**Hand-over note: visit to the spraying contractors**

The contractors treat rice, orchards and hillside plots where tractors sink or cannot turn. They want a folding four-rotor spraying drone that carries 50 L (50 kg) of liquid. We expect to sell 1,000 a year.

**Transport.** Stowed, it must fit a van bay 1,500 mm long, 750 mm wide and 900 mm high. Two people lift it, so it may weigh 55 kg at most with its battery and an empty tank. It is set up without tools. Stowed arms must stay put at 0.5 g sideways.

**Flight.** It should hover for six minutes from a full tank and still have a fifth of the charge left. For gusts they want thrust of at least 1.8 times the take-off weight. It must survive landings at twice its full weight. Motors should last 1,500 flying hours.

**Battery.** They own the packs: 66.6 V, 30 Ah, 14 kg, 126 x 238 x 291 mm, standing upright and loaded from above. Each 126 mm wide end has a vertical rib, 14 mm wide and 8 mm high at its foot, widening upward by 0.6° a side, with a locking lug above it. The socket faces down from an overhang on one broad side.

**Spraying.** At least 14 L/min in total, with drop size adjustable in flight. The pilot must see the remaining liquid to within a litre. Crews fill from either side with a 50 mm hose, and take the tank out for cleaning with hand tools.

**Surroundings.** 0 to 40 °C, sun, dust, showers and crop chemicals.

**Cost.** Aim for a works cost of 5,000 US dollars without the battery, with tooling written off over three years.

**Design reasoning**

**Lifting 99 kg for six minutes**

I budget 35 kg for the craft. With the 14 kg pack and 50 kg of liquid that makes 99 kg, or 971 N / 4 = 243 N a rotor.

Rotors of 1,404 mm hover at 1,970 rpm, with 12.7 N·m and 44 A each. Spraying adds about 12 A, so the pack gives 188 A. Four fifths of its charge lasts 24 Ah / 188 A = 7.7 minutes. Rotors of 1,000 mm would need about 1.4 times the motor current and last 5.6 minutes, which is too short.

Each rotor sits directly on an outer-rotor motor rated at 14 N·m, with 28 N·m at peak. A geared motor could be smaller, but adds four gear sets to seal against dust. The peak torque gives 525 N at 2,900 rpm, so total thrust is 2,100 / 971 = 2.2 times the weight.

The shaft runs in two sealed 6002 bearings. Thrust pulls the lower one against a shoulder, and the upper one's spring adds 100 N. With an equivalent load of 1.6 x 343 = 550 N against its 5.6 kN rating, it lasts about 9,000 hours on this steady load alone.

**Long arms in a short bay**

Open, the motors form a rectangle of 1,716 x 1,534 mm, which leaves 130 mm between neighbouring rotor circles. An arm then reaches 905 mm from its hinge to the pod's tip. Folded up or down, it exceeds the 900 mm bay by itself, so the arms fold level.

Side by side at one height, they would need at least 25 + 29 = 54 mm more on each side, for tube and root. That makes 763 mm, over the limit. I put the front hinges at 549 mm and the rear ones at 480 mm, so that the arms cross. A pivot's head then passes the other arm's tube by 3.6 mm, and a screw head on the root passes the other arm's clip by 2.7 mm. The price is an order of opening: rear arm first, then front.

**A hinge that carries thrust and leads**

Peak thrust gives 525 N x 0.819 m = 430 N·m at the pivot. A single through-bolt would block the cables. Two 20 mm stubs leave 20 mm between the root's cheeks, and the leads cross there on the axis. The stubs' bushes are 67 mm apart, so each takes up to 6.4 kN, or 46 MPa on 20 x 7 mm.

A lever pulls the open arm against a polyurethane pad and passes dead centre by 6°. The pad's 2 kN at 37 mm gives about 74 N·m, against the motor's 28 N·m of reaction. That is for a fresh pad; how much squeeze it loses to lasting set at 40 °C has to be tested. The latch stud has threads of 0.8 and 0.5 mm pitch, so a turn adjusts it by 0.3 mm.

The arm is a bought carbon tube, 50 x 46 mm. Where it leaves the root, it sees 525 N x 726 mm / 3,480 mm³ = 110 MPa. The stress peaks round the screw holes just inside the root need a load test.

**Blades that fold themselves out**

Both blades of a rotor stow along the arm, and spin throws them out. A blade pulls with 8 kN at 2,900 rpm. A pin held only at its foot would see twice the bending stress, so a 4 mm strap ties the pins' upper ends together. Each 12 mm pin then sees 8,000 x 18 / 4 / 168 = 214 MPa, which asks for tempered 42CrMo4.

Carbon lay-ups would be stiffer, but eight a craft would strain the cost aim. I choose solid glass-filled nylon, moulded as a core and a skin so that the thick root cools evenly.

**Tank and battery in a row**

An upright pack on top of the tank would stand 749 + 291 = 1,040 mm high, unless the tank lost a quarter of its height. So hood, tank, battery and tail housing follow each other, with the tank near the middle. Full liquid and pack put the centre of mass within about 20 mm of the rotors' centre.

The frame is two extruded channels and two extruded box beams. Each hinge fork is screwed through the channel into the box beam's end. Peak thrust puts 525 N x 593 mm = 311 N·m there, or 311 / 0.033 / 2 = 4.7 kN on each of the two lower M6 screws, which have 15 mm of thread.

The pack slides down tapered nylon rails. Two spring plungers hold its lugs. The plug stands on a bracket, so the crossbeam rather than the circuit board takes the plugging force.

**Knowing the last litre**

A float gauge reads falsely when the craft tilts. I screw the tank to two Z-section bearers, which stand only on four 50 kg load cells. Under a full tank they sag by an estimated 0.25 mm of their 1 mm over the beams. A float switch in the sump gives the empty warning.

Each side has a filler with a 90 mm mouth, wide enough for the 50 mm hose.

**Drops set by speed**

Pressure nozzles change drop size together with flow. Spinning discs let the pilot set drops by disc speed and flow by the pumps. Two pumps of 8 L/min each feed one disc under each rear rotor. Lowered, the discs hang about 187 mm above the ground. They fold up on a friction joint. A check valve that opens at 0.2 bar holds back the full tank's 0.055 bar.

**What 1,000 a year pays for**

- **Tank:** rotationally moulded HDPE. Blow moulding cycles faster, but its larger tool is hard to write off on 3,000 tanks.
- **Forks, roots, motor mounts, holders, leg joints:** investment-cast A356, machined at fits, slits and holes. Milling them whole would waste most of the block.
- **Bell caps:** die-cast A380, since 4,000 a year carry a die.
- **Covers:** moulded ASA for sunlight, with draft and 2 mm walls.
- **Pods, nozzle brackets and stalks, rails:** moulded PA6-GF30.
- **Stowage clips:** moulded TPU, whose jaws spread without cracking.
- **Skids and legs:** 26 x 1.5 mm 6061 tube, bent soft and then hardened to T6.

Stators and magnet rings, speed controllers, pumps, radars, aerials and the flight controller are bought.

**Power and hoses**

Two 10 AWG leads and thin signal wires run inside each tube. Rear tubes also carry an 8 mm hose and the nozzle's cable. A heavy-copper board under the battery plug feeds the four speed controllers. Both boards are coated, the covers lap over drained trays, and a gasket closes the plug's bay.

**Build and service**

Beams and forks are joined first. Then come clips, load cells, bearers, rails, trays and boards; hinges and arms; landing gear; the tank with its pumps; covers, propellers and battery. With the battery and the tail cover off, four M5 screws, the hoses with their tape, one cable tie and one plug free the tank. The strainer comes out through its own cap.

**Check against the note**

- **50 L:** sized for it; to be confirmed by filling.
- **Stowed size:** met, about 1,340 x 655 x 802 mm.
- **55 kg:** not shown yet. The budget is 49 kg, without the longer skids, stiffer blades and lever catches; their mass has to be added up, and the craft weighed.
- **Six minutes:** met by calculation, 7.7.
- **Thrust 1.8 times:** 2.2 by calculation at 2,900 rpm, but (2,650 / 1,970)² = 1.8 at the speed that flutter allows, for a second or two. If 1,970 rpm holds at 15 °C, air at 40 °C leaves 1.81 x 288 / 313 = 1.7, a miss. In cooler air it is to be tested, as the pack then still gives 176 A x 1.345³ + 12 A = 440 A through a 300 A plug. The flight controller must end such bursts, easing all four rotors together, before the plug overheats or the pack cuts out; the safe time has to be found on the bench.
- **Landing at twice the weight:** the present skid sees about 95 MPa; the longer one must be worked out again, and legs and joints need a drop test.
- **1,500 hours:** bearings suffice on steady thrust; the whole motor is to be tested.
- **0.5 g stowed:** clips should hold 50 N against 40 N; to be tested.
- **No tools:** met, since levers, discs, caps and pack work by hand and the blades swing out.
- **Battery fit:** drawn to the note's sizes, with 0.2 mm of play at the ribs and 1.5 mm of float at the plug. The note gives no measurements for the lugs and socket, so I assumed them; they must be measured on a contractor's pack before release.
- **14 L/min:** 16 by the pumps' rating; to be tested with hoses.
- **Drop size, one litre, heat, weather and chemicals:** to be tested.
- **Filling and tank removal:** met.
- **Cost:** not costed; parts, labour and tooling spread over 3,000 craft must be priced before release. The rotational mould, moulded blades, near-net castings and bought tubes serve it.

Weak spots remain. Blade flutter is estimated from 3,200 rpm, only a tenth above top speed, so a spin test with moist blades at 40 °C comes first. The speed controllers must also cap the rotors at 2,650 rpm, a fifth clear of it. Stiffer blades must allow a higher cap in hot air, where thrust falls short. Hover uses nine tenths of the motors' rated torque, so the heat of their windings has to be measured in 40 °C air. The latch has no second catch. Each lever must get one that springs in by itself and is freed by hand, for a few grams more. With both rear arms open and both front arms folded, the craft tips at an estimated 5.7°, or 1° without its battery, so crews open and fold one side at a time. Longer skids must keep it standing on the contractors' slopes even if they forget; their reach has to be worked out, and adds weight and bending at landing.

The model below still lacks these, and all five hold up its release:
- stiffer blades
- lever catches
- longer skids
- the rotors' speed cap
- the time limit on full thrust

design.py (build123d, millimetres) builds the pieces and their assembly, and ends with product, the parts list, where each made piece names the folder of its shop programs. Its other words: bodies: what moves as one, the first standing still; joins: how the copies of a body hold; joints: a tree, each at 0 in the pose drawn; stops: copies that meet at the end of a range; loops: pins that close a linkage; order: each copy with the way it comes from, and how far; show: about six seconds of the product at work; bends: pressed aside as the other moves; carries: the load of its use; yearly: how many are made in a year; spec: the ratings, loads, sizes and flows of such a product; drives: what moves each axis; tools: tool points with their payload; balances: it walks, flies, swims or balances; harnesses: wires and cables with their ends, holds and runs, cut to length. Part 1 of 4:

FILE: design.py
"""Folding four-rotor spraying drone, 50 L, folded for transport. The nose points to -x."""
import contextlib
import functools
import math
from collections import defaultdict

from build123d import *


X, Y, Z = Vector(1, 0, 0), Vector(0, 1, 0), Vector(0, 0, 1)
SIDES = (-1, 1)
CUT = Mode.SUBTRACT
PITCH = {3: 0.5, 4: 0.7, 5: 0.8, 6: 1, 8: 1.25, 10: 1, 30: 2, 104: 4}  # ISO metric: coarse screws and fillers, fine plungers and ports
CLEAR = {3: 3.4, 4: 4.5, 5: 5.5, 6: 6.6, 8: 9}  # ISO 273 medium
STOCK = 0.4  # left on castings where they are machined


def sin(angle):
    return math.sin(math.radians(angle))


def cos(angle):
    return math.cos(math.radians(angle))


def tan(angle):
    return math.tan(math.radians(angle))


def polar(radius, angle):
    return radius * cos(angle), radius * sin(angle)


def hole(at, way, d, depth, kind="drill", pitch=None):
    """A machined hole: kind is drill, ream, tap (through) or blind (tapped)."""
    return dict(at=Vector(at), way=Vector(way), d=d, depth=depth, kind=kind, pitch=pitch or PITCH.get(d))


# Arms
HINGE_X, ARM_Y = 235, 235
ARM_Z = {-1: 549, 1: 480}  # front and rear hinges
MOTOR_X = 584
ARM_L = HINGE_X + MOTOR_X
FOLD = 139.5
TUBE_D, TUBE_BORE = 50, 46
TUBE_SEAT = 50.1
TUBE_FROM, TUBE_SHORT = 32, 62  # from the hinge; short of the motor's axis
TUBE_L = ARM_L - TUBE_FROM - TUBE_SHORT

# Hinge, about its pivot: x along the folded arm, y inboard
FORK_H, FORK_GAP, FORK_BACK, FORK_WALL = 37, 32, 61, 5
FORK_X = (-120, 32)
FORK_BOSS, FACER_D, FACER_Y = 30, 125, -44  # the thrust faces, and the side cutter that mills them
BOX_X, BOX_Y, PILLAR_D, PILLAR_CORE, PILLAR_SEAT = -51, 18, 14, 8.5, 6  # the closed end, which hands the arm's moment to the crossbeam
CABLE_X, GROMMET_HOLE = -34, 30
CROSS_X, CROSS_W, CROSS_H, CROSS_WALL, CROSS_LAND, CROSS_WEB = 320, 60, 40, 2, 4, 8
PORT_X, PORT_Z = 22, 13
FORK_TAIL_BOLT = 18
FORK_BOLTS = [(x, s * PORT_Z) for x in (HINGE_X - CROSS_X - PORT_X, HINGE_X - CROSS_X + PORT_X, FORK_TAIL_BOLT) for s in SIDES]
ROOT_R, ROOT_FROM, ROOT_TO, CHEEK_R, CHEEK_GAP = 29, 28, 93, 22, 10
SHIM_D, SHIM_T = 32, 0.8
SLEEVE_D, SLEEVE_FLANGE, SLEEVE_HEAD, SLEEVE_PLAY = 20, 26, 3, 0.4  # two stub pivots, so that the leads cross on the axis
SLEEVE_BORE, SLEEVE_SEAT = SLEEVE_D - 0.07, 12
PIVOT_BUSH_D = 22
SLEEVE_L = FORK_H + SLEEVE_PLAY - ROOT_R + SLEEVE_SEAT
SLIT, CLAMP_Y, CLAMP_H = 2, 29, 18  # the screws pull in line with the wall, and take 3.5 N m at the root, 2 at the motor mount
ROOT_CLAMPS, ROOT_EAR = (66, 85), 23  # the ears run into the collar
ROOT_EAR_X, ROOT_EAR_Y = (50, ROOT_TO - 1), CLAMP_Y + 6  # their ends and their outer flat
ROOT_KEY, MOUNT_KEY, KEY_SCREW, KEY_SCREW_L, KEY_SEAT = 75, -88, 5, 8, 30.5  # the tips of these screws enter the tube, and keep the motor upright
LEVER_PIVOT, ROOT_PIN = Vector(-107, -3), Vector(62, -35)
LEVER_CRANK, LEVER_L, LEVER_H, LEVER_WEB = 68, 125, 19.5, 6.5
LEVER_DOWEL, PIN_D, PIN_L, PIN_EYE = 6, 10, 28, 8.5  # the cross pins see 190 MPa at dead centre
STUD_AF, STUD_THREAD, STUD_GAP = 7, 5, 2.9
STUD_TIP, STUD_NECK, STUD_THREAD_L = 3, 12, 13  # tip and hexagon from a pin's axis: room for two turns either way
STUD_PITCHES = {"Root pin": 0.8, "Lever pin": 0.5}  # a turn of the stud sets its length by 0.3
OVER_CENTRE = 6
STOP_X, PAD_W, PAD_H, PAD_T = 37, 14, 20, 6
PAD_SET = 0.6  # squeeze of the latched pad: 2 kN or 73 N m, and still the motor's peak after 0.29 of wear along the stud
STOP_Y = PAD_SET - PAD_T - ROOT_R
OPEN_PIN = ROOT_PIN.rotate(Axis.Z, -FOLD)
DEAD_CENTRE = (LEVER_PIVOT - OPEN_PIN).normalized()
STUD_L = (LEVER_PIVOT + DEAD_CENTRE.rotate(Axis.Z, OVER_CENTRE) * LEVER_CRANK - OPEN_PIN).length
DEAD_ANGLE = math.degrees(math.acos((ROOT_PIN.length**2 + LEVER_PIVOT.length**2 - (STUD_L - LEVER_CRANK)**2) / (2 * ROOT_PIN.length * LEVER_PIVOT.length)))
PAD_SQUEEZE = OPEN_PIN.get_angle(LEVER_PIVOT) - DEAD_ANGLE  # degrees of the arm, as the latch passes its dead centre
SPAN = ROOT_PIN - LEVER_PIVOT
LEVER_ANGLE = math.degrees(math.atan2(SPAN.Y, SPAN.X) - math.acos((LEVER_CRANK**2 + SPAN.length**2 - STUD_L**2) / (2 * LEVER_CRANK * SPAN.length)))
LEVER_PIN = LEVER_PIVOT + Vector(polar(LEVER_CRANK, LEVER_ANGLE))
LEVER_SWING = LEVER_ANGLE + 360 - math.degrees(math.atan2(DEAD_CENTRE.Y, DEAD_CENTRE.X)) + OVER_CENTRE
FORK_HOLES = [hole((0, 0, FORK_H), -Z, PIVOT_BUSH_D, 2 * FORK_H, "ream"), hole(LEVER_PIVOT + Z * FORK_H, -Z, LEVER_DOWEL - 0.03, 2 * FORK_H, "ream"),
              *[hole((x, FORK_BACK if x > 0 else BOX_Y + PILLAR_SEAT, z), -Y, CLEAR[6], PILLAR_SEAT) for x, z in FORK_BOLTS]]
ROOT_HOLES = [*[hole((0, 0, s * ROOT_R), -s * Z, 6, ROOT_R - CHEEK_GAP, "tap") for s in SIDES], hole(ROOT_PIN + Z * 13, -Z, PIN_D, 26, "ream"),
              *[hole((x, CLAMP_Y, s * ROOT_EAR), -s * Z, CLEAR[5], ROOT_EAR) for x in ROOT_CLAMPS for s in SIDES],
              *[hole((ROOT_KEY, 0, s * KEY_SEAT), -s * Z, KEY_SCREW, 5.7, "tap") for s in SIDES]]
LEVER_HOLES = [hole((0, 0, LEVER_H), -Z, LEVER_DOWEL + 0.05, 2 * LEVER_H, "ream"), hole((LEVER_CRANK, 0, 12), -Z, PIN_D, 24, "ream")]

# Motor pod, about the point where tube and motor axes cross: x outward along the arm
POD_WALL, POD_EDGE, POD_TOP, POD_BOTTOM = 2, 4, 50, -40
POD_FACETS = [(0, 0, (86, 0, 0)), (38, 0, (38, 76, 0)), (90, 0, (0, 76, 0)), (143, 0, (-42, 76, 0)), (180, 0, (-78, 0, 0)),
              (0, 33, (86, 0, 30)), (38, 25, (38, 76, 29)), (90, 25, (0, 76, 31)), (143, 25, (-42, 76, 33)),
              (0, -26, (86, 0, -3)), (38, -27, (38, 76, -11)), (90, -40, (0, 76, -11)), (143, -30, (-42, 76, -11)),
              (90, 89, (0, 0, POD_TOP)), (90, -89, (0, 0, POD_BOTTOM))]
POD_FACETS = [({0: 4, 180: 176}.get(heading, heading), rise, point) for heading, rise, point in POD_FACETS]  # draft from the parting
POD_PAD = [(-3, -20), (7, -20), (11, -15), (11, -6), (-3, -6)]
NECK_FACETS = [(4, 0, (-40, 0, 0)), (90, 0, (0, 51, 0)), (177, 0, (-131, 0, 0)), (177, -22, (-131, 0, 2)), (135, -18, (-126, 51, 0)),
               (90, -45, (0, 51, -27)), (90, 89, (0, 0, 35)), (90, -89, (0, 0, POD_BOTTOM + 1))]
DECK_Z, DECK_T, DECK_D = 47, 5, 72
FLOOR_X, FLOOR_Y, FLOOR_T = (-56, 27), 42, 3
WEB_Y, WEB_T, LEAD_X = 25, 3, -42
MOUNT_FROM, MOUNT_SLIT, SAW_D, SAW_Y = -114, -76, 63, 52
MOUNT_CLAMPS = (-104, -82)
ESC_X, ESC_Y, ESC_Z = (-130, -76), 50, (36, 72)
ESC_SCREWS = [(-93, s * 40) for s in SIDES]
LEAD_Z, PHASE_Y, PHASE_PITCH = 41, 14, 7.5  # where the leads leave the speed controller
SHELL_SCREWS = [(-38, 30), (-42, -34), (16, -34), (-13, -34)]
MOTOR_SCREWS = [polar(27, 45 + 90 * k) for k in range(4)]
NOZZLE_SCREWS = [(x, s * 34) for x in (-28, 4) for s in SIDES]
MOUNT_HOLES = [*[hole((x, y, DECK_Z), -Z, CLEAR[5], DECK_T) for x, y in MOTOR_SCREWS], hole((0, 0, DECK_Z), -Z, 24, DECK_T),
               *[hole((x, y, POD_BOTTOM), Z, 10, FLOOR_T) for x, y in [*MOTOR_SCREWS, (LEAD_X, 0)]],  # for the driver and the nozzle's lead
               *[hole((x, y, ESC_Z[0]), -Z, 4, 6, "tap") for x, y in ESC_SCREWS],
               *[hole((x, CLAMP_Y, CLAMP_H), -Z, 5, CLAMP_H - SLIT / 2, "tap") for x in MOUNT_CLAMPS],
               *[hole((x, CLAMP_Y, -CLAMP_H), Z, CLEAR[5], CLAMP_H - SLIT / 2) for x in MOUNT_CLAMPS],
               *[hole((x, y, POD_BOTTOM), Z, 3, 8, "tap") for x, y in NOZZLE_SCREWS], hole((MOUNT_KEY, 0, -KEY_SEAT), Z, KEY_SCREW, 5.7, "tap"),
               *[hole((x, s * FLOOR_Y, z), -s * Y, 3, 8, "blind") for x, z in SHELL_SCREWS for s in SIDES]]

# Motor, from the mount's deck
BELL_D, BELL_BORE, BELL_Z, CAP_T = 139, 133, (6, 48), 7
BELL_TOP = BELL_Z[1] + CAP_T
STATOR_D, STATOR_Z, STATOR_SLOTS, POLES = 126, (14, 38), 36, 42
CARRIER_D, CARRIER_FLANGE, CARRIER_T, CARRIER_H = 40, 66, 8, 43
SHAFT_D, BEARING_D, BEARING_W = 15, 32, 9  # 6002-2RS, clearance C3
BEARING_SEAT, JOURNAL_D = BEARING_D + 0.02, SHAFT_D + 0.01  # H7 and m5: the lower outer ring is bonded, the upper one slides on a wave spring
BALL_TRACK, WAVE_H = 1, 1.5
HUB_D, HUB_TOP, HUB_FIT = 25, BELL_TOP + 10, SHAFT_D + 0.03  # the hub pilots the propeller; the fit stresses it with 110 MPa
SPIGOT_D = BELL_BORE - 0.04
HUB_SCREWS = [(s * 12, t * 17) for s in SIDES for t in SIDES]
CAP_HOLES = [hole((x, y, BELL_TOP), -Z, 5, 9, "tap") for x, y in HUB_SCREWS]
BALANCE_HOLES = [hole((*polar(BELL_D / 2, a), BELL_Z[1] + 3), (*polar(-1, a), 0), 3, 3) for a in range(30, 360, 60)]  # they take the putty that balances the bell to G6.3
CARRIER_HOLES = [hole((x, y, 0), Z, 5, CARRIER_T, "tap") for x, y in MOTOR_SCREWS]
SHAFT_HEAD, SHAFT_HEAD_T, SHAFT_END, SPACER_D, SPACER_BORE = 20, 3, 0.6, 20, 15.5

# Propeller, from the top of the bell
BLADE_PIVOT, HOLDER_T, EYE_D, EYE_T, WASHER_T, STRAP_T = 42, 12, 44, 16, 1, 4
STRAP_Z = HOLDER_T + EYE_T + 2 * WASHER_T
STRAP_W, POST_D = 38, 32
BLADE_PIN, BLADE_PIN_HEAD, BLADE_PIN_HEAD_T, BLADE_BOLT = 12, 16, 2, 6
SPRING_D, SPRING_T, SPRING_H = 25, 0.7, 1.15  # DIN 2093 C 25, 1.6 high when free: 500 N, for 2 N m of friction at the blade
BLADE_PIN_L = STRAP_Z + STRAP_T + SPRING_H
HOLDER_HOLES = [*[hole((s * BLADE_PIVOT, 0, HOLDER_T), -Z, BLADE_PIN, HOLDER_T, "ream") for s in SIDES], *[hole((x, y, 6), -Z, CLEAR[5], 6) for x, y in HUB_SCREWS]]
STRAP_HOLES = [hole((s * BLADE_PIVOT, 0, STRAP_T), -Z, BLADE_PIN, STRAP_T, "ream") for s in SIDES]
# Solid sections, deepest at a quarter of the chord, where the lift acts: in moist nylon they flutter from 3200 rpm and diverge at 3700
BLADE_ROWS = [(13, 34, 15, 0, 0), (45, 46, 14, 10, 0), (80, 70, 12.5, 21, -2), (120, 92, 11.5, 22, -3), (180, 90, 10.5, 17, 0), (250, 82, 9.5, 13, 1),
              (340, 72, 8.3, 11, 0), (450, 60, 6.7, 9, -2), (550, 48, 5, 8, -3), (620, 36, 3.5, 7, -4), (660, 18, 2, 7, -5)]  # span, width, depth, pitch, height
BLADE_SECTION = {0: 0, 0.04: 0.5, 0.12: 0.9, 0.25: 1, 0.42: 0.77, 0.6: 0.42, 0.8: 0.15, 1: 0}  # share of the depth, along the chord
BLADE_LAND, BLADE_SWING = 0.9, 124
# The thick root is moulded in two shots, a core and then its skin
CORE_ROWS, CORE_SKIN, CORE_T, CORE_EDGE, CORE_EYE, CORE_PIP, CORE_GATE = BLADE_ROWS[:9], 2.6, 5.6, 1.4, 40, 4, 0.5
BLADE_PANELS = (slice(0, 5), slice(4, 9), slice(8, 11))  # the rows of root, middle and tip
BLADE_SPLAY = {-1: (3.6, 0), 1: (7, 1.5)}  # inner and outer blade as stowed

# Frame
BEAM_L, BEAM_Z, BEAM_W, BEAM_WEB = 355, (442, 573), 28, 2
BEAM_TOP, BEAM_BOTTOM = 4, 6  # flanges
RELIEF_X, RELIEF_DEPTH, RELIEF_R = (-205, 20), 7, 4  # in the lower flange, for the bulge of the full tank
BEAM_Y = ARM_Y - FORK_BACK
BEAM_MID = BEAM_Y - BEAM_W / 2
CROSS_Y = BEAM_Y - BEAM_WEB
CLIP_X, CLIP_W, CLIP_JAW, CLIP_SCREW = 152, 24, 8, 12
CELL_X, CELL_SCREW, CELL_Y = (-172, 22), 14, BEAM_MID - 1
# The tank is screwed to two Z sections, which stand on the load cells alone: full, they sag 0.25 of their 1 mm over the beams
BEARER_X, BEARER_Y, BEARER_T, BEARER_DROP, BEARER_GAP = (-195, 45), (148, 192.5), 3, 12, 1.5
TANK_LUGS, TANK_LUG_Y, TANK_LUG_D = (-125, 20), 185.5, 12
INSERT_D, INSERT_L = {4: 5, 5: 6}, 8
RAIL_X, RAIL_SCREW, RAIL_Y = 160, 14, 154
AERIAL_X, AERIAL_TIP = -187, 325
SOCKET_SCREWS = [(x, BEAM_MID - 1 + s * 7.5) for x in (228, 316) for s in SIDES]
TRAY_SCREW, HOOD_SCREW, SHELF_SCREW = 62, 118, 84
POWER_POSTS = [(x, s * y) for x, y in ((310, 42), (330, 118)) for s in SIDES]
PROP_SCREWS, PROP_T = [(310, s * 26) for s in SIDES], 4  # the bracket under the battery plug
CROSS_HOLES = {-1: [*[hole((0, s * TRAY_SCREW, -CROSS_H / 2), Z, 4, 8, "blind") for s in SIDES], *[hole((0, s * SHELF_SCREW, CROSS_H / 2), -Z, 4, 8, "blind") for s in SIDES],
                    *[hole((0, s * HOOD_SCREW, CROSS_H / 2), -Z, CLEAR[4], CROSS_H) for s in SIDES]],
               1: [*[hole((0, s * TRAY_SCREW, -CROSS_H / 2), Z, 4, 8, "blind") for s in SIDES], *[hole((x - CROSS_X, y, CROSS_H / 2), -Z, 4, CROSS_LAND, "tap") for x, y in POWER_POSTS + PROP_SCREWS]]}

# Landing gear, in its leaning plane, from the line through the feet
FOOT_X, FOOT_Y, FOOT_D, FOOT_L = 286, 261, 48, 80
GEAR_LEAN, LEG_D, LEG_WALL = 13.5, 26, 1.5
LEG_BEND = 58  # the tightest bend that the soft tube bears
LEG_RAKE, LEG_TOP_RAKE = 30, 18
KNEE = Vector(422, 126)
LEG_WAY, LEG_TOP_WAY = Vector(-sin(LEG_RAKE), cos(LEG_RAKE)), Vector(-sin(LEG_TOP_RAKE), cos(LEG_TOP_RAKE))
TEE_AT = KNEE + LEG_WAY * 56
LEG_CORNER = KNEE + LEG_WAY * 265
LEG_END = LEG_CORNER + LEG_TOP_WAY * 66
SKID_HALF = [(130, 99), (210, 0), (380, 0), (KNEE.X, KNEE.Y), (TEE_AT.X, TEE_AT.Y)]
SKID_PATH = [*[(-x, y) for x, y in SKID_HALF[::-1]], *SKID_HALF]
LEG_PATH = [(p.X, p.Y) for p in (TEE_AT + LEG_WAY * 0.5, LEG_CORNER, LEG_END)]
GEAR = {(e, s): Plane((0, s * FOOT_Y, FOOT_D / 2), x_dir=e * X, z_dir=(e * X).cross(Vector(0, -s * sin(GEAR_LEAN), cos(GEAR_LEAN)))) for e in SIDES for s in SIDES}
TEE_L, TEE_WALL, TEE_BRANCH, TEE_BOLT = 62, 3, 40, 31
TEE_BORE = LEG_D + 0.3  # as cast, with room for the glue
TEE_ANGLE = math.degrees(math.acos(cos(LEG_RAKE) * sin(GEAR_LEAN)))
BAR_D, BAR_SHORT = 20, 19
TEE_WAY, TEE_SEAT = Vector(polar(1, TEE_ANGLE)), BAR_D / 2 + TEE_WALL + 0.5
TEE_HOLES = [hole(TEE_WAY * TEE_BRANCH, -TEE_WAY, BAR_D + 0.25, TEE_BRANCH - 6), hole(TEE_WAY * TEE_BOLT + Z * TEE_SEAT, -Z, CLEAR[4], 2 * TEE_SEAT)]
BAR_HALF = GEAR[1, 1].from_local_coords(TEE_AT).Y - BAR_SHORT
SOCKET_DEPTH, SOCKET_T = 30, 5
LEG_SEAT = LEG_D + 0.1  # bored; its pinch screw takes 2 N m

# Tank
TANK_WALL, TANK_EDGE, TANK_SEAT, TANK_Y = 3, 14, 577, 143
CELL_BUTTON = TANK_SEAT - BEARER_T - BEAM_Z[1] + BEAM_TOP
TANK_UPPER = [(180, 1, (-253, 0, 576)), (0, 1, (100, 0, 576)), (90, 4, (0, 206, 600)), (130, 3, (-184, 202, 600)), (50, 3, (44, 202, 600)),
              (180, 43, (-252, 0, 689)), (0, 48, (99, 0, 699)), (90, 66, (0, 196, 704)), (138, 36, (-205, 162, 700)), (42, 38, (52, 162, 704)),
              (130, -45, (-184, 202, 604)), (0, 90, (0, 0, 749)), (0, -90, (0, 0, TANK_SEAT))]
TANK_CORNERS = [(128, -1, (-217, TANK_Y, TANK_SEAT)), (45, -1, (62, TANK_Y, TANK_SEAT))]
TANK_LOWER = [(180, -0.5, (-250, 0, 576)), (180, -9.5, (-254, 0, 430)), (180, -38, (-219, 0, 238)), (180, -78, (-54, 0, 179)), (0, -45, (-54, 0, 183)),
              (0, -20, (70, 0, 303)), (0, -0.5, (96, 0, 576)), (90, -0.3, (0, TANK_Y, 576)), (88.5, -0.3, (-165, TANK_Y, 576)), *TANK_CORNERS,
              (111, -17, (-150, 141, 275)), (79, -11, (-38, 141, 306)), (55, -31, (8, 126, 260)), (0, 90, (0, 0, 640))]
TANK_PANELS = [[(-158, 321), (-62, 321), (-22, 396), (-158, 396)], [(-158, 422), (-16, 422), (-16, 520), (-158, 520)]]
PANEL_Y, PANEL_STEP = 139, 0.9  # the panels grow shallow toward the tail, so that two mould halves draw
HOSE_GROOVE = (86, 440)  # the floor and middle of the groove that keeps the hoses off the battery
NECK_AT, NECK_TILT, NECK_D, NECK_THREAD, NECK_H, NECK_MOUTH = (-80, 131, 755), 11, 118, 104, 27, 90
NECKS = {s: Pos(NECK_AT[0], s * NECK_AT[1], NECK_AT[2]) * Rot(-s * NECK_TILT, 0, 0) for s in SIDES}
SEAL_T, SEAL_FREE, LID_WALL, CAP_WALL, PILOT = 2, 3, 3, 3.4, 3
CAP_THREAD, NECK_RUNOUT, LOBE_Z = (16, 25), 5, 11  # heights on the neck: the cap comes off in under three turns
METER_X, METER_Z, METER_PORT = 58, (318, 384), (82, 20)
PUMP_AT, PUMP_END, PUMP_FROM = Vector(8, 0, 180), 140, 44
OUTLET_WAY = Vector(cos(45), 0, -sin(45))
OUTLET_REACH = (PUMP_AT - Vector(TANK_LOWER[4][2])).dot(OUTLET_WAY)
OUTLET = Plane(PUMP_AT - OUTLET_WAY * OUTLET_REACH, x_dir=Y, z_dir=OUTLET_WAY)
SUMP = Plane(Vector(TANK_LOWER[3][2]) + Vector(-cos(12), 0, sin(12)) * 46, x_dir=Y, z_dir=(-sin(12), 0, -cos(12)))
OUTLET_BORE, SUMP_BORE, PORT_THREAD, PORT_D, PORT_CORE, PORT_L, FILTER_REACH = 22, 20, 30, 36, 27.9, 10, 28
SPIGOT_T, GASKET_GAP, STRAINER_D, FILTER_HEAD, UNDERCUT_D, UNDERCUT_W = 3, 1.5, 24, 11, 27.4, 3
TEE_MOUTH = SPIGOT_T + GASKET_GAP - OUTLET_REACH
TEE_WAIST = (TEE_MOUTH + 19, TEE_MOUTH + 21)  # the ledge that carries the strainer
FILTER_WELL = [(OUTLET_BORE / 2, TEE_WAIST[0]), (OUTLET_BORE / 2, TEE_WAIST[1]), (PORT_CORE / 2 - 0.45, TEE_WAIST[1]), (PORT_CORE / 2, FILTER_REACH), (0, FILTER_REACH)]
PORTS, PORT_RELIEF, PORT_TAP = (Z * TEE_MOUTH, Z * FILTER_REACH, X * PUMP_FROM, -X * PUMP_FROM), 2, 13.2
PORT_HOLES = [hole(at - at.normalized() * PORT_RELIEF, -at.normalized(), PORT_THREAD, PORT_TAP - PORT_RELIEF, "blind") for at in PORTS]
TANK_HOLES = [hole(port.origin, -port.z_dir, bore, TANK_WALL + 1)
              for port, bore in (*[(Plane(neck), NECK_MOUTH + 2 * PILOT) for neck in NECKS.values()], (OUTLET, OUTLET_BORE + 2 * PILOT), (SUMP, SUMP_BORE))]
PUMP_NOZZLE, PUMP_NOZZLE_WAY = Vector(41, 63, 6), Vector(cos(60), 0, sin(60))

# Nozzle, in the pod's frame
NOZZLE_PIVOT = Vector(-4, 0, -70)
STALK_DROP, STALK_D, STALK_L, STALK_WALL, STALK_FLANGE, KNUCKLE_W = 7, 29, 139, 2.5, 2.6, 29
STALK_LEAD = -27  # where the motor's lead leaves
SPRAY_MOTOR_D, SPRAY_MOTOR_L, DISC_D, DISC_GROOVES = 52, 66, 88, 36
CHEEK_OUT = 19
FEED_DROP, FEED_X, HOSE_D = 23, (-103, -28), 8
INLET_DROP, INLET_Z = 34, 24  # from the spray motor's axis and mounting face
# The anti-drip valve opens at 0.2 bar, and a full tank stands at 0.055 bar over it
VALVE_D, VALVE_L, VALVE_THREAD, VALVE_STUD, VALVE_SEAT, VALVE_LIFT, POPPET_T = 14, 16, 10, 6, -10, 2.5, 1.5
NOZZLE_WASHER = 22  # 120 N on the knuckle's rim hold 1.3 N m, where the stowed nozzle's weight gives 0.5
STALK_SCREWS = [polar(21, 45 + 90 * k) for k in range(4)]
STALK_HOLES = [*[hole((-STALK_L, y, z - STALK_DROP), X, CLEAR[3], 3) for y, z in STALK_SCREWS], hole((STALK_LEAD, 0, STALK_D / 2 - STALK_DROP), -Z, 12, 6)]

# Covers
COVER_WALL, COVER_EDGE, SEAM = 2, 6, 549
SKIRT_X, SKIRT_H, SKIRT_T, SKIRT_GAP = 358, 3, 1.2, 0.25  # the covers lap over their trays, and shed water
DRAIN_D, NOSE_DRAINS, TAIL_DRAINS = 5, [(x, s * 105) for x in (-412, -322) for s in SIDES], [(x, s * 90) for x in (254, 368) for s in SIDES]
NOSE_FLOOR, TAIL_FLOOR, TAIL_TOP = 412, 433, 607
NOSE_PLAN = [(0, (-256, 0)), (90, (0, 144)), (137, (-418, 144)), (180, (-482, 0))]
HOOD_FACETS = [*[(h, rise, (*p, SEAM)) for (h, p), rise in zip(NOSE_PLAN, (1.5, 11, 12, 12))], (180, 71, (-257, 0, 664)), (180, 63, (-349, 0, 632)),
               (126, 55, (-261, 124, 648)), (0, -90, (0, 0, SEAM - 20))]
NOSE_FACETS = [*[(h, rise, (*p, SEAM)) for (h, p), rise in zip(NOSE_PLAN, (-2, -2, -5, -6))], (90, -45, (0, 140, 430)), (0, -40, (-260, 0, 458)),
               (0, -90, (0, 0, NOSE_FLOOR)), (0, 90, (0, 0, SEAM + 20))]
TAIL_FACETS = [(180, -2, (237, 0, SEAM)), (90, -2, (0, 144, SEAM)), (42, -2, (360, 144, SEAM)), (0, -1.5, (386, 0, SEAM)), (0, -90, (0, 0, TAIL_FLOOR)), (0, 90, (0, 0, SEAM + 20))]
LID_FACETS = [(180, 20, (192, 0, 572)), (90, 10, (0, BEAM_Y, 572)), (42, 4, (360, 144, SEAM)), (0, 4, (386, 0, SEAM)), (0, 57, (298, 0, TAIL_TOP)),
              (0, 90, (0, 0, TAIL_TOP)), (0, -90, (0, 0, SEAM - 20))]
DOME_AT, DOME_D, DOME_H, LID_SCREW = (267, 145), 40, 41, (230, 154)
# Battery
BATTERY_X, BATTERY_Y, BATTERY_Z = (105, 231), 119, (313, 604)
RAIL_TOP = BEAM_Z[1] + 4
# Ribs and slots taper alike, and are tightest once the pack is home; the slots' mouths are flared both ways
RAIL_W, RAIL_T, RAIL_WALL, RAIL_DRAFT, RAIL_PLAY, FLARE, FLARE_ANGLE, STAY_T = 44, RAIL_TOP - BEAM_Z[1], 3.5, 0.6, 0.2, 6, 30, 3
RIB_W, RIB_H, RAIL_L = 14, 8, RAIL_TOP - BEAM_Z[0] + STAY_T  # at the foot
LUG_H, LUG_Y, LUG_RAMP = 10, 141.5, (4, 7)  # the plungers' pins lie 3.5 over the pack's lugs, with 0.3 of lift
PLUNGER_THREAD, PLUNGER_L, PLUNGER_PIN, PLUNGER_TRAVEL, LATCH_W, LATCH_FOOT = 10, 17, 5, 5, 12, 4
PLUNGER_Z = LUG_H + 0.3 + PLUNGER_PIN / 2
LATCH_HOLES = [hole((0, PLUNGER_Z, LATCH_W), -Z, PLUNGER_THREAD, LATCH_W, "tap"), *[hole((s * RAIL_SCREW, 0, LATCH_W / 2), Y, CLEAR[4], LATCH_FOOT) for s in SIDES]]
PLUG_X, PLUG_Y, PLUG_PIN, DATA_PIN, PLUG_EAR = (258, 284), 34, 3, 1.2, 4.2
PLUG_MID, PLUG_FIELD, PLUG_NOSE, PLUG_FLOAT = sum(PLUG_X) / 2, (16, 56), (17, 58), 1.5  # the pack's socket floats by more than the frame's holes add up to, 0.9
PLUG_POSTS = [(PLUG_MID, s * 41) for s in SIDES]
PROP_HOLES = [hole((x, y, PROP_T), -Z, 4, PROP_T, "tap") for x, y in PLUG_POSTS]
PLUG_BLADE, PLUG_PITCH, PLUG_GASKET, PLUG_SHOULDER = 2.4, 5.4, 3, SEAM - 2
DATA_PINS = [(PLUG_MID + s * 4, 0) for s in SIDES]
PLUG_PINS = [(PLUG_MID + dx, s * (8 + 5.5 * k)) for s in (1, -1) for k in range(5) for dx in (2.75, -2.75)]
# Boards and avionics
STANDOFFS = {"Standoff": 12, "Plug standoff": 12 - PROP_T}
POWER_Z, POWER_T = ARM_Z[1] + CROSS_H / 2 + STANDOFFS["Standoff"], 2.4
POWER_OUTLINE = [(250, 46), (284, 46), (294, 56), (294, 126), (340, 126), (372, 92)]
SIGNAL_X, SIGNAL_Y, SIGNAL_Z, SIGNAL_T = (-436, -360), 84, NOSE_FLOOR + 14, 1.6
SIGNAL_POSTS = [(x, s * (SIGNAL_Y - 6)) for x in (SIGNAL_X[0] + 6, SIGNAL_X[1] - 6) for s in SIDES]
SHELF_X, SHELF_Y, SHELF_T = (-366, -284), 94, 2
SHELF_Z = ARM_Z[-1] + CROSS_H / 2
SOCKET_Y, SOCKET_Z, DOME_JACK = 9, 8, 10
CAMERA_PIVOT, CAMERA_W, CAMERA_TILT = Vector(-432, 0, 355), 56, 60
BRACKET_X, BRACKET_T = (-474, -404), 2
BRACKET_SCREWS = [(-448, s * 16) for s in SIDES]
RADAR_SCREW, TERRAIN_X, REAR_RADAR_X, FRONT_RADAR_Z = 18, -345, 364, 394
NOSE_GROMMETS = [(-448, s * 46) for s in SIDES]

# Standard parts
HEADS = {"Cap": {3: (5.5, 3), 4: (7, 4), 5: (8.5, 5), 6: (10, 6)}, "Button": {3: (5.7, 1.65), 4: (7.6, 2.2), 5: (9.5, 2.75), 6: (10.5, 3.3), 8: (14, 4.4)},
         "Flat": {4: (8.96, 2.48), 6: (13.44, 3.72)}, "Tapping": {2.9: (5.5, 2.4), 3.9: (7.4, 3.1)}}
NORMS = {"Cap": "ISO4762 M", "Button": "ISO7380 M", "Flat": "ISO10642 M", "Tapping": "TAPPING "}
NUTS = {4: (7, 3.2, 5), 5: (8, 4.7, 6.2), 6: (10, 5.2, 7)}  # ISO 10511
FRICTION_T, FRICTION_GAP = 1.5, 1.2

# Sockets on the boards: place, and nets from pin 1
CAN, THROTTLES, LINK = ["GND", "CANH", "CANL"], ["PWM1", "PWM2", "PWM3", "PWM4", "DISC"], ["SBUS", "UPLINK", "DOWNLINK"]
TERMINAL_X, TERMINAL_HOLE = 304, 5.2
POWER_TERMINALS = {(e, s): {net: (f"J{first + k + 2 * s}", s * y) for k, (net, y) in enumerate(poles.items())}  # M5; like poles stand side by side
                   for e, first, poles in ((1, 22, {"GND": 63, "VBAT": 80}), (-1, 24, {"VBAT": 95, "GND": 112})) for s in SIDES}
ARM_HEADERS = {(-1, -1): "J12", (-1, 1): "J13", (1, -1): "J6", (1, 1): "J7"}
POWER_HEADERS = {"J6": (346, -76, ["PWM3", *CAN, "VNOZ_L", "GND", "DISC"]), "J7": (346, 76, ["PWM4", *CAN, "VNOZ_R", "GND", "DISC"]),
                 "J8": (354, 44, ["+12V", *CAN, *THROTTLES, "GND", "VFLIGHT", "GND"]), "J9": (354, -42, ["VPUMP", *CAN, "VPUMP", "GND"]),
                 "J10": (330, 40, ["VRTK", *CAN]), "J11": (364, 0, ["VREAR", *CAN]), "J12": (334, -101, ["PWM2", *CAN, "GND"]), "J13": (334, 101, ["PWM1", *CAN, "GND"])}
SIGNAL_HEADERS = {"J1": (-372, 48, POWER_HEADERS["J8"][2]), "J2": (-424, 40, ["VFRONT", *CAN]), "J3": (-372, 0, ["VTERRAIN", *CAN]),
                  "J4": (-398, 0, ["+5V", *CAN, *THROTTLES, *LINK, "GND"]), "J5": (-404, -44, ["VRADIO", "GND", *LINK, "VIDEO", "GND"]),
                  "J6": (-404, 44, ["VSCALE", *CAN]), "J7": (-424, -40, ["VCAMERA", "GND", "VIDEO", "GND"])}
# Wiring
LOOM_D = {-1: 11, 1: 14}  # front and rear arms
BUSH_T, BUSHES = 4, {"inner": TUBE_FROM + 30 - ARM_L, "outer": -TUBE_SHORT - 12}  # along the arm, from the motor
LOOM_LANE, TRUNK_LANE, CELL_LANE = 522, 506, 546
LOOM_TIES, TRUNK_TIES, CELL_TIES = (-170, -55, 60, 175), (-205, -75, 55, 190), (-135, -50)
TIE_H = 3.6
COLOURS = {"GND": "black", "CANH": "yellow", "CANL": "green"}
FREE_LENGTHS = {  # between ends and holds, in the order of the runs
    "front left phases": [33], "front left loom": [102, 682, 134, 125, 116, 116, 116, 150, 145, 205], "front right phases": [33],
    "front right loom": [102, 682, 134, 125, 116, 116, 116, 145, 140, 205], "rear left phases": [33], "left sprayer": [300],
    "rear left loom": [102, 682, 136, 55, 378, 170, 155, 185, 245, 104], "rear right phases": [33], "right sprayer": [300],
    "rear right loom": [102, 682, 136, 55, 378, 170, 155, 185, 245, 104], "flight controller": [165], "radio": [175], "weighing box": [175],
    "terrain radar": [85], "front radar": [75, 50], "camera": [75, 110], "left load cells": [245, 50, 115, 86, 60], "left aerial": [260],
    "right load cells": [135, 50, 115, 86, 60], "right aerial": [360], "trunk": [280, 136, 131, 131, 260], "rear radar": [145], "RTK receiver": [185],
    "left RTK aerial": [200], "right RTK aerial": [200], "left pump hose": [126], "right pump hose": [126], "pumps": [36, 122, 84, 170, 170],
    "spray control": [280, 165, 140],
}


def outline(corners, plane=Plane.XY):
    """A sketch through corners (u, v), or (u, v, radius) where rounded."""
    with BuildSketch(mode=Mode.PRIVATE) as sketch:
        Polygon(*[c[:2] for c in corners], align=None)
        for corner in corners:
            if len(corner) > 2:
                fillet(sketch.vertices().sort_by_distance((*corner[:2], 0))[0], corner[2])
    face = sketch.sketch.face()
    return plane * (face if face.normal_at().Z > 0 else -face)


def block(xs, ys, zs, radius=0, about=Axis.Z, mode=Mode.ADD):
    """A box between limits, its edges along one axis rounded."""
    xs, ys, zs = sorted(xs), sorted(ys), sorted(zs)
    solid = Solid.make_box(xs[1] - xs[0], ys[1] - ys[0], zs[1] - zs[0], Plane((xs[0], ys[0], zs[0])))
    add(solid.fillet(radius, solid.edges().filter_by(about)) if radius else solid, mode=mode)


def boss(d, at, way, length, draft=0, mode=Mode.ADD):
    """A round boss or pocket that narrows by its draft."""
    plane = Plane(at, z_dir=way)
    add(Solid.make_cone(d / 2, d / 2 - length * tan(draft), length, plane) if draft else Solid.make_cylinder(d / 2, length, plane), mode=mode)


def turned(profile, place=Location(), mode=Mode.ADD):
    """A profile of (radius, z) revolved about z."""
    add(place * Solid.revolve(outline(profile, Plane.XZ), 360, Axis.Z), mode=mode)


def ring(outside, inside, z0, z1, edge=0, mode=Mode.ADD):
    """A ring about z, its outer edges chamfered."""
    r = outside / 2
    rim = [(r - edge, z0), (r, z0 + edge), (r, z1 - edge), (r - edge, z1)] if edge else [(r, z0), (r, z1)]
    turned([(inside / 2, z0), *rim, (inside / 2, z1)], mode=mode)


def drill(holes):
    for h in holes:
        boss(h["d"], h["at"], h["way"], h["depth"], mode=CUT)
        if h["kind"] == "blind":
            boss(h["d"] - h["pitch"], h["at"], h["way"], h["depth"] + 2 * h["pitch"], mode=CUT)


def facet_plane(heading, rise, point, side=1):
    return Plane((point[0], side * point[1], point[2]), z_dir=(cos(rise) * cos(heading), side * cos(rise) * sin(heading), sin(rise)))


def faceted(facets, radius, inset=0):
    """A body bounded by facets (heading and rise of the normal, a point) and their mirror images in y, with rounded edges."""
    core = Solid.make_box(3000, 3000, 3000, Plane((-1500, -1500, -1500)))
    for heading, rise, point in facets:
        for side in SIDES if heading % 180 else (1,):
            core = core.split(facet_plane(heading, rise, point, side).offset(-max(radius, inset)), Keep.BOTTOM)
    if radius <= inset:
        return core
    faces = core.offset_3d(None, radius - inset, kind=Kind.ARC).faces()
    return Solid(Shell(sorted(faces, key=lambda face: [round(v, 2) for v in face.center(CenterOf.MASS)])))


def bent_tube(corners, radius, d, wall):
    with BuildPart() as tube:
        with BuildLine() as path:
            FilletPolyline(*corners, radius=radius)
        with BuildSketch(Plane(corners[0], z_dir=Vector(corners[1]) - Vector(corners[0]))):
            Circle(d / 2)
            Circle(d / 2 - wall, mode=CUT)
        sweep(path=path.wire())
    return tube.part


def make_hinge_fork(blank=False):
    with BuildPart() as fork:
        extrude(outline([(FORK_X[0], FORK_BACK), (FORK_X[0], -12, 12), (-62, -33, 25), (26, -25, 24), (FORK_X[1], FORK_BACK)]), FORK_H, both=True)
        with BuildPart(mode=CUT) as jaws:
            back = FORK_BACK - FORK_WALL
            extrude(outline([(-130, -60), (45, -60), (45, back), (BOX_X, back), (BOX_X, BOX_Y, 6), (-130, BOX_Y)]), FORK_GAP, both=True)
            chamfer([e for e in jaws.edges() if abs(e.center().Z) > FORK_GAP - 1 and e.center().Y > BOX_Y - 1], 3)
        with BuildSketch(Plane.XZ.offset(-FORK_BACK)):
            with Locations(((FORK_X[0] + 4 + BOX_X - 7) / 2, 0)):
                RectangleRounded(BOX_X - 7 - FORK_X[0] - 4, 2 * FORK_GAP, 4)
            for x, z in FORK_BOLTS[:4]:
                with Locations((x + math.copysign(6, x - HINGE_X + CROSS_X), z)):
                    SlotCenterToCenter(12, PILLAR_D, mode=CUT)
        extrude(amount=FORK_BACK - BOX_Y - FORK_WALL, mode=CUT)
        for x, z in FORK_BOLTS[:4]:
            boss(PILLAR_CORE, (x, FORK_BACK, z), -Y, FORK_BACK - BOX_Y - PILLAR_SEAT, mode=CUT)
        block((FORK_X[0] - 9, FORK_X[0] + 4), (22, 27), (-14, 14), 4, Axis.Y)
        # the anvil that stops the open arm
        near, far = (Vector(STOP_X + s * PAD_W / 2, STOP_Y).rotate(Axis.Z, -FOLD) for s in SIDES)
        extrude(outline([(BOX_X - 1, 30), (near.X, near.Y + 3), (near.X, near.Y), (far.X, far.Y), (-57, far.Y + 2), (-57, BOX_Y + 2)]), PAD_H / 2, both=True)
        extrude(outline([(-56, far.Y + 2), (-57, far.Y + 2), (-74, BOX_Y + 1), (-56, BOX_Y + 1)]), 6, both=True)
        for s in SIDES:
            boss(SHIM_D, (0, 0, s * FORK_H), -s * Z, FORK_H - FORK_BOSS + STOCK)
            block((-SHIM_D / 2, SHIM_D / 2), (0, FORK_BACK), (s * (FORK_BOSS - STOCK), s * FORK_H))
            lug = [(FORK_X[0], BOX_Y + 1), (FORK_X[0], -12, 10), (-97, -12, 10), (-97, BOX_Y + 1)]
            extrude(outline(lug, Plane.XY.offset(s * FORK_H)), -s * (FORK_H - LEVER_H - 0.5))
            block((-116, -101), (5, BOX_Y - 1), (s * (LEVER_H + 4.5), s * FORK_H), 3, mode=CUT)
            for pocket in ([(-114, 53), (-114, 24), (-100, 24), (-100, 53)], [(-94, 53), (-92, -15), (-60, -26), (-60, 53)],
                           [(-51, 45), (-51, -25), (-19, -22), (-19, 12)], [(-47, 53), (-12, 18), (21, 18), (24, 53)]):
                extrude(outline([(*p, 3) for p in pocket], Plane.XY.offset(s * FORK_H)), 1, both=True, mode=CUT)
        block((BOX_X, CABLE_X + 17.5), (FORK_BACK - FORK_WALL, FORK_BACK), (-17.5, 17.5), 7, Axis.Y, CUT)
        if not blank:
            boss(FACER_D, (0, FACER_Y, -FORK_BOSS), Z, 4, mode=CUT)  # the thrust faces
            boss(FACER_D, (0, FACER_Y, FORK_BOSS), -Z, 4, mode=CUT)
            drill(FORK_HOLES)
    return fork.part


def make_arm_root(blank=False):
    with BuildPart() as root:
        with BuildSketch():
            Circle(CHEEK_R)
            Polygon((-5, -21.3), (ROOT_FROM, -ROOT_R), (50, -ROOT_R), (50, ROOT_R), (ROOT_FROM, ROOT_R), (-5, 21.3), align=None)
        extrude(amount=ROOT_R, both=True)
        block((-40, ROOT_FROM), (-40, 40), (-CHEEK_GAP, CHEEK_GAP), 3, Axis.Y, CUT)
        for x in (12, 22, 32, 42):
            for sy in SIDES:
                for sz in SIDES:
                    block((x, x + 7), (sy * 20.5, sy * 32), (sz * 20.5, sz * 26.5), mode=CUT)
        block((50, 55), (-30, 30), (-31, 31), 9, Axis.X)
        boss(2 * ROOT_R + 1, (55, 0, 0), X, ROOT_TO - 55)
        block(ROOT_EAR_X, (18, ROOT_EAR_Y), (-ROOT_EAR, ROOT_EAR), 4)
        for s in SIDES:
            block((ROOT_PIN.X - PIN_EYE, ROOT_PIN.X + PIN_EYE), (ROOT_PIN.Y - PIN_EYE, -17), (s * STUD_GAP, s * 13), 8)
            boss(11, (ROOT_KEY, 0, s * KEY_SEAT), -s * Z, 5)
            if blank:
                boss(SHIM_D, (0, 0, s * ROOT_R), s * Z, STOCK)
        boss(TUBE_BORE - 1, (ROOT_FROM - 3, 0, 0), X, 10, mode=CUT)
        boss(TUBE_SEAT - 2 * STOCK * blank, (TUBE_FROM, 0, 0), X, ROOT_TO, mode=CUT)
        boss(TUBE_SEAT + 2, (ROOT_TO, 0, 0), -X, 2, 45, CUT)
        if not blank:
            block((20, ROOT_TO), (20, 45), (-SLIT / 2, SLIT / 2), mode=CUT)
            for s in SIDES:
                boss(SLEEVE_BORE, (0, 0, s * ROOT_R), -s * Z, SLEEVE_SEAT, mode=CUT)
            drill(ROOT_HOLES)
    return root.part


def make_latch_lever(blank=False):
    with BuildPart() as lever:
        flank = [(-9, LEVER_H), (9, LEVER_H), (84, 9), (LEVER_L, 9, 3)]
        extrude(outline([*flank, *[(p[0], -p[1], *p[2:]) for p in flank[::-1]]], Plane.XZ), 15, both=True)
        extrude(outline([(-9, -9.5, 2), (108, -9.5), (116, -13), (LEVER_L, -13), (LEVER_L, -8), (78, 7, 10), (-9, 8, 7)]), 20, both=True, mode=Mode.INTERSECT)
        room = [(-10, LEVER_H - 7), (9, LEVER_H - 7), (LEVER_CRANK, 6), (106, 6)]
        extrude(outline([*room, *[(x, -z) for x, z in room[::-1]]], Plane.XZ.offset(LEVER_WEB)), -20, mode=CUT)
        for s in SIDES:
            eye = [(LEVER_CRANK - PIN_EYE, -9.5), (LEVER_CRANK + PIN_EYE, -9.5), (LEVER_CRANK + PIN_EYE, PIN_EYE, 8), (LEVER_CRANK - PIN_EYE, PIN_EYE, 8)]
            extrude(outline(eye, Plane.XY.offset(s * STUD_GAP)), s * (12 - STUD_GAP))
        if not blank:
            drill(LEVER_HOLES)
    return lever.part


def latch_pin():
    with BuildPart() as pin:
        ring(PIN_D - 0.04, 0, -PIN_L / 2, PIN_L / 2, 0.5)
        boss(STUD_THREAD, (-PIN_D / 2, 0, 0), X, PIN_D, mode=CUT)
    return pin.part


def make_root_pin():
    return latch_pin()


def make_lever_pin():
    return latch_pin()


def make_latch_stud():
    """A hexagon link, with a coarse and a fine thread, which sets the latch's preload."""
    with BuildPart() as stud:
        ring(STUD_THREAD, 0, -STUD_TIP, STUD_L + STUD_TIP, 0.6)
        with BuildSketch(Plane.XY.offset(STUD_NECK)):
            RegularPolygon(STUD_AF / 2, 6, major_radius=False)
        extrude(amount=STUD_L - 2 * STUD_NECK)
    return stud.part


def make_pivot_sleeve():
    r = SLEEVE_D / 2 - 0.02
    with BuildPart() as sleeve:  # countersunk for ISO 10642 M6
        turned([(3.3, -SLEEVE_L), (r - 0.5, -SLEEVE_L), (r, 0.5 - SLEEVE_L), (r, 0), (SLEEVE_FLANGE / 2, 0), (SLEEVE_FLANGE / 2, SLEEVE_HEAD),
                (6.72, SLEEVE_HEAD), (3.3, SLEEVE_HEAD - 3.42)])
    return sleeve.part


def make_pivot_shim():
    with BuildPart() as shim:
        ring(SHIM_D, SLEEVE_D + 0.3, 0, SHIM_T)
    return shim.part


def make_arm_tube():
    with BuildPart() as tube:
        ring(TUBE_D, TUBE_BORE, 0, TUBE_L, 0.5)
        for along, way in ((ROOT_KEY, X), (ROOT_KEY, -X), (ARM_L + MOUNT_KEY, -X)):
            boss(KEY_SCREW + 0.1, (0, 0, along - TUBE_FROM), way, TUBE_D, mode=CUT)
    return tube.part


def make_stop_pad():
    with BuildPart() as pad:
        block((-PAD_W / 2, PAD_W / 2), (-PAD_H / 2, PAD_H / 2), (0, PAD_T))
    return pad.part


def pod_body(inset=0):
    with BuildPart() as body:
        add(faceted(POD_FACETS, POD_EDGE, inset))
        add(faceted(NECK_FACETS, POD_EDGE, inset))
        seat = Plane.XZ.offset(inset - FLOOR_Y - POD_WALL)
        recess = [(FLOOR_X[0] + 1 - inset, -60), (FLOOR_X[1] - 1 + inset, -60), (FLOOR_X[1] - 1 + inset, -28 + inset), (FLOOR_X[0] + 1 - inset, -28 + inset)]
        extrude(-outline(recess, seat), 40, taper=-3, mode=CUT)
        boss(8 + 2 * inset, seat.from_local_coords(SHELL_SCREWS[0]), Y, 40, -1.5, CUT)
    return body.part


def pod_openings():
    """For the tube, the motor, the controller, the mount's floor and the hose."""
    with BuildPart() as openings:
        boss(TUBE_D + 1.5, (-140, 0, 0), X, 30)
        boss(104, (0, 0, POD_TOP - 6), Z, 10)
        for (x0, x1), y, z0, z1 in (((ESC_X[0] + 6, ESC_X[1] + 4), ESC_Y - 3.5, 29.5, 40), ((-90, ESC_X[1] + 2.5), ESC_Y + 6, 35.5, 60),
                                    ((FLOOR_X[0] - 1.5, FLOOR_X[1] + 1.5), FLOOR_Y, -45, -34), ((31, 66), 9, -45, -34)):
            extrude(outline([(x0, -1), (x1, -1), (x1 - 1, y), (x0 + 1, y)], Plane.XY.offset(z0)), z1 - z0)
        for x, z in SHELL_SCREWS:
            boss(CLEAR[3], (x, FLOOR_Y - 1, z), Y, POD_WALL + 2)
    return openings.part

@functools.cache
def make_pod_shell_left():
    with BuildPart() as shell:
        add(pod_body())
        tip = facet_plane(*POD_FACETS[9])  # the raised pad under the tip
        extrude(outline(POD_PAD, Plane(tip.origin - tip.z_dir / 2, Z.cross(tip.z_dir), tip.z_dir)), 1.5, taper=20)
        add(pod_body(POD_WALL), mode=CUT)
        split(bisect_by=Plane.XZ, keep=Keep.BOTTOM)
        add(pod_openings(), mode=CUT)
    return shell.part


def make_pod_shell_right():
    with BuildPart() as shell:
        mirror(make_pod_shell_left(), Plane.XZ)
    return shell.part


def make_motor_mount(blank=False):
    with BuildPart() as mount:
        boss(2 * ROOT_R - 1, (MOUNT_FROM, 0, 0), X, -MOUNT_FROM - TUBE_SHORT + 4)
        block((MOUNT_FROM + 3, -75), (20, CLAMP_Y + 6), (-CLAMP_H, CLAMP_H), 4)
        block((-100, -86), (-45.5, 45.5), (ESC_Z[0] - 6, ESC_Z[0]), 5)
        block((-95, -91), (-22, 22), (15, ESC_Z[0] - 1))
        boss(11, (MOUNT_KEY, 0, -KEY_SEAT), Z, 5)
        boss(DECK_D, (0, 0, DECK_Z), -Z, DECK_T)
        block((-DECK_D / 2 - 1, 0), (-WEB_Y - WEB_T, WEB_Y + WEB_T), (DECK_Z - DECK_T, DECK_Z))
        block(FLOOR_X, (-FLOOR_Y, FLOOR_Y), (POD_BOTTOM, POD_BOTTOM + FLOOR_T), 3)
        for s in SIDES:
            side = Plane.XZ.offset(-s * (WEB_Y + WEB_T / 2))
            extrude(outline([(-72, -12), (FLOOR_X[0] + 3, POD_BOTTOM + 2), (22, POD_BOTTOM + 2), (22, DECK_Z - 1), (-30, DECK_Z - 1), (-72, 14)], side), WEB_T / 2, both=True)
            extrude(outline([(-42, -22, 5), (12, -22, 5), (12, 24, 5)], side), WEB_T / 2, both=True, mode=CUT)
            extrude(outline([(-50, -14, 4), (4, 32, 4), (-24, 32, 4), (-50, 12, 4)], side), WEB_T / 2, both=True, mode=CUT)
            block((-72, 4 - TUBE_SHORT), (s * 15, s * (WEB_Y + WEB_T)), (-21, 21))
            for x, z in SHELL_SCREWS:
                boss(8, (x, s * FLOOR_Y, z), -s * Y, FLOOR_Y - WEB_Y - 1)
        for x, y in NOZZLE_SCREWS:
            block((x - 3.5, x + 3.5), (math.copysign(WEB_Y + 1, y), y + math.copysign(4, y)), (POD_BOTTOM, POD_BOTTOM + 8))
        boss(TUBE_BORE - 1, (MOUNT_FROM, 0, 0), X, 60, mode=CUT)
        boss(TUBE_SEAT - 2 * STOCK * blank, (MOUNT_FROM, 0, 0), X, -MOUNT_FROM - TUBE_SHORT, mode=CUT)
        boss(TUBE_SEAT + 2, (MOUNT_FROM, 0, 0), X, 2, 45, CUT)
        if not blank:
            block((MOUNT_FROM, MOUNT_SLIT), (SAW_Y - SAW_D / 2, 45), (-SLIT / 2, SLIT / 2), mode=CUT)
            boss(SAW_D, (MOUNT_SLIT, SAW_Y, -SLIT / 2), Z, SLIT, mode=CUT)
            drill(MOUNT_HOLES)
    return mount.part


def make_stator_carrier():
    r, seat = CARRIER_D / 2, BEARING_SEAT / 2
    with BuildPart() as carrier:
        turned([(seat + 0.5, 0), (CARRIER_FLANGE / 2, 0), (CARRIER_FLANGE / 2, CARRIER_T), (r + 2, CARRIER_T), (r + 2, STATOR_Z[0]), (r, STATOR_Z[0]),
                (r, CARRIER_H - 0.5), (r - 0.5, CARRIER_H), (seat + 0.5, CARRIER_H), (seat, CARRIER_H - 0.5), (seat, CARRIER_H - BEARING_W - WAVE_H),
                (seat - 1.5, CARRIER_H - BEARING_W - WAVE_H), (seat - 1.5, BEARING_W), (seat, BEARING_W), (seat, 0.5)])
        drill(CARRIER_HOLES)
    return carrier.part


def make_bearing_ring(outer):
    with BuildPart() as race:
        ring(*((BEARING_D, 21) if outer else (20.4, SHAFT_D)), 0, BEARING_W)
        play = 0.02 * outer
        ring(21.8 + 2 * play, SHAFT_D, (BEARING_W - BALL_TRACK) / 2 - play, (BEARING_W + BALL_TRACK) / 2 + play, mode=CUT if outer else Mode.ADD)
    return race.part


def make_bearing_spacer():
    """Between the inner rings, so that the shaft's screw doesn't load the balls."""
    return make_ring(SPACER_D, SPACER_BORE, CARRIER_H - 2 * BEARING_W)


def make_rotor_shaft():
    r = JOURNAL_D / 2
    with BuildPart() as shaft:
        turned([(0, SHAFT_END), (r - 0.5, SHAFT_END), (r, SHAFT_END + 0.5), (r, CARRIER_H), (HUB_FIT / 2, CARRIER_H + 1), (HUB_FIT / 2, HUB_TOP), (SHAFT_HEAD / 2, HUB_TOP),
                (SHAFT_HEAD / 2, HUB_TOP + SHAFT_HEAD_T), (0, HUB_TOP + SHAFT_HEAD_T)])
        drill([hole((0, 0, SHAFT_END), Z, 6, 15, "blind")])
    return shaft.part


def make_bell_cap(blank=False):
    stock, draft = STOCK * blank, 0.3 * blank
    r, hub, spigot = BELL_D / 2, HUB_D / 2, SPIGOT_D / 2 + stock
    low, shoulder, top, crown = CARRIER_H - stock, BELL_Z[1] - stock, BELL_TOP + stock, HUB_TOP + stock
    with BuildPart() as cap:
        turned([(0, crown), (hub + stock - 0.5, crown), (hub + stock, crown - 0.5), (hub + stock + draft, top), (r - 2 - stock, top), (r - 0.2, BELL_TOP - 1.8), (r, shoulder),
                (spigot + draft, shoulder), (spigot, low + 0.5), (spigot - 0.5, low), (r - 5.5, low), (r - 6, BELL_TOP - 3.3), (r - 6.8, BELL_TOP - 2.5),
                (hub + 1.2, BELL_TOP - 2.5), (hub + 0.4, BELL_TOP - 3.3), (hub, CARRIER_H + 1.5), (10, CARRIER_H + 1), (9.9, low), (0, low)])
        for x, y in HUB_SCREWS:
            boss(11, (x, y, BELL_TOP - 1), -Z, 8, 3)
        with BuildSketch(Plane.XY.offset(BELL_TOP - 2).rotated((180, 0, 0))):
            with PolarLocations(37, 6, 30):
                Rectangle(55, 3)
        extrude(amount=5.5, taper=3)
        with BuildSketch(Plane.XY.offset(BELL_TOP - 3)):
            with PolarLocations(48, 6):
                SlotOverall(30, 13, rotation=90)
        extrude(amount=4, taper=4, mode=CUT)
        for z, way in ((low, Z), (crown, -Z)):
            boss(SHAFT_D - 0.6, (0, 0, z), way, (crown - low) / 2, 2, CUT)
        for x, y in HUB_SCREWS:
            boss(3.6, (x, y, BELL_TOP - 9), Z, 7, 2, CUT)
        if not blank:
            boss(SHAFT_D, (0, 0, low), Z, crown - low, mode=CUT)
            drill(CAP_HOLES + BALANCE_HOLES)
    return cap.part


def make_motor_stator():
    with BuildPart() as stator:
        with BuildSketch(Plane.XY.offset(STATOR_Z[0])):
            Circle(48)
            Circle(43, mode=CUT)
            Circle(CARRIER_D / 2 + 4)
            with PolarLocations(33, 6):
                Rectangle(22, 5)
            with PolarLocations(STATOR_D / 2 - 8, STATOR_SLOTS):
                Rectangle(15.8, 5)
            Circle(CARRIER_D / 2 + 0.02, mode=CUT)
        extrude(amount=STATOR_Z[1] - STATOR_Z[0])
        with BuildSketch(Plane.XY.offset(STATOR_Z[0] - 4)):
            with PolarLocations(STATOR_D / 2 - 8.5, STATOR_SLOTS):
                Rectangle(12, 8)
        extrude(amount=STATOR_Z[1] - STATOR_Z[0] + 8)
    return stator.part


def make_magnet_ring():
    with BuildPart() as rotor:
        ring(BELL_D, BELL_BORE, *BELL_Z, 0.6)
        with BuildSketch(Plane.XY.offset(STATOR_Z[0])):
            with PolarLocations(BELL_BORE / 2 - 1.3, POLES):
                Rectangle(3, 7.5)
        extrude(amount=STATOR_Z[1] - STATOR_Z[0])
    return rotor.part


def make_speed_controller():
    with BuildPart() as case:
        extrude(outline([(-ESC_Y, ESC_Z[0]), (ESC_Y, ESC_Z[0]), (ESC_Y, 58), (ESC_Y - 5, 66), (5 - ESC_Y, 66), (-ESC_Y, 58)], Plane.YZ.offset(ESC_X[0])), ESC_X[1] - ESC_X[0])
        fillet(case.edges().filter_by(Axis.Z), 1.5)
        with BuildSketch(Plane.XY.offset(66)):
            with Locations((sum(ESC_X) / 2, 0)), GridLocations(0, 7, 1, 11):
                Rectangle(46, 2.4)
        extrude(amount=ESC_Z[1] - 66)
        block((ESC_X[0] - 8, ESC_X[0]), (-36, 36), (40, 64), 5, Axis.X)
        for s in SIDES:
            for z in (42, 46):
                block(ESC_X, (s * (ESC_Y - 0.8), s * ESC_Y), (z, z + 1), mode=CUT)
            block((ESC_X[0] + 7, ESC_X[1] - 7), (s * (ESC_Y - 10), s * ESC_Y), (ESC_Z[0] + 24, ESC_Z[1]), 3, Axis.Y, CUT)
        for x, y in ESC_SCREWS:
            boss(CLEAR[4], (x, y, ESC_Z[0]), Z, 40, mode=CUT)
            boss(8.5, (x, y, ESC_Z[0] + 24), Z, 20, mode=CUT)
        for k in (-1, 0, 1):
            jack((ESC_X[1], PHASE_Y + k * PHASE_PITCH, LEAD_Z), -X, 4, 2)
    return case.part


def make_blade_holder(blank=False):
    stock = STOCK * blank
    with BuildPart() as holder:
        plan = [(-BLADE_PIVOT, -14), (-16, -24, 8), (16, -24, 8), (BLADE_PIVOT, -14), (BLADE_PIVOT, 14), (16, 24, 8), (-16, 24, 8), (-BLADE_PIVOT, 14)]
        extrude(outline(plan, Plane.XY.offset(-stock)), 6 + stock)
        block((-BLADE_PIVOT, BLADE_PIVOT), (-7, 7), (0, HOLDER_T - 1))
        for s in SIDES:
            boss(STRAP_W, (s * BLADE_PIVOT, 0, -stock), Z, HOLDER_T + 2 * stock)
        boss(POST_D, (0, 0, 0), Z, STRAP_Z - 0.6)  # clear of the strap, which the springs press on the blades
        boss(HUB_D + 0.04 - 2 * stock, (0, 0, -stock), Z, STRAP_Z + stock, mode=CUT)
        if not blank:
            drill(HOLDER_HOLES)
            for s in SIDES:
                boss(BLADE_PIN_HEAD + 1, (s * BLADE_PIVOT, 0, 0), Z, BLADE_PIN_HEAD_T, mode=CUT)
    return holder.part


def make_blade_pin():
    """Pressed through the holder from below, 0.03 tight; its end sets the disc spring's height."""
    seat, journal = BLADE_PIN / 2 + 0.015, BLADE_PIN / 2 - 0.02
    with BuildPart() as pin:
        turned([(0, 0.2), (BLADE_PIN_HEAD / 2, 0.2), (BLADE_PIN_HEAD / 2, BLADE_PIN_HEAD_T), (seat, BLADE_PIN_HEAD_T), (seat, HOLDER_T - 0.5), (journal, HOLDER_T),
                (journal, BLADE_PIN_L - 0.3), (journal - 0.3, BLADE_PIN_L), (0, BLADE_PIN_L)])
        drill([hole((0, 0, BLADE_PIN_L), -Z, BLADE_BOLT, 10, "blind")])
    return pin.part
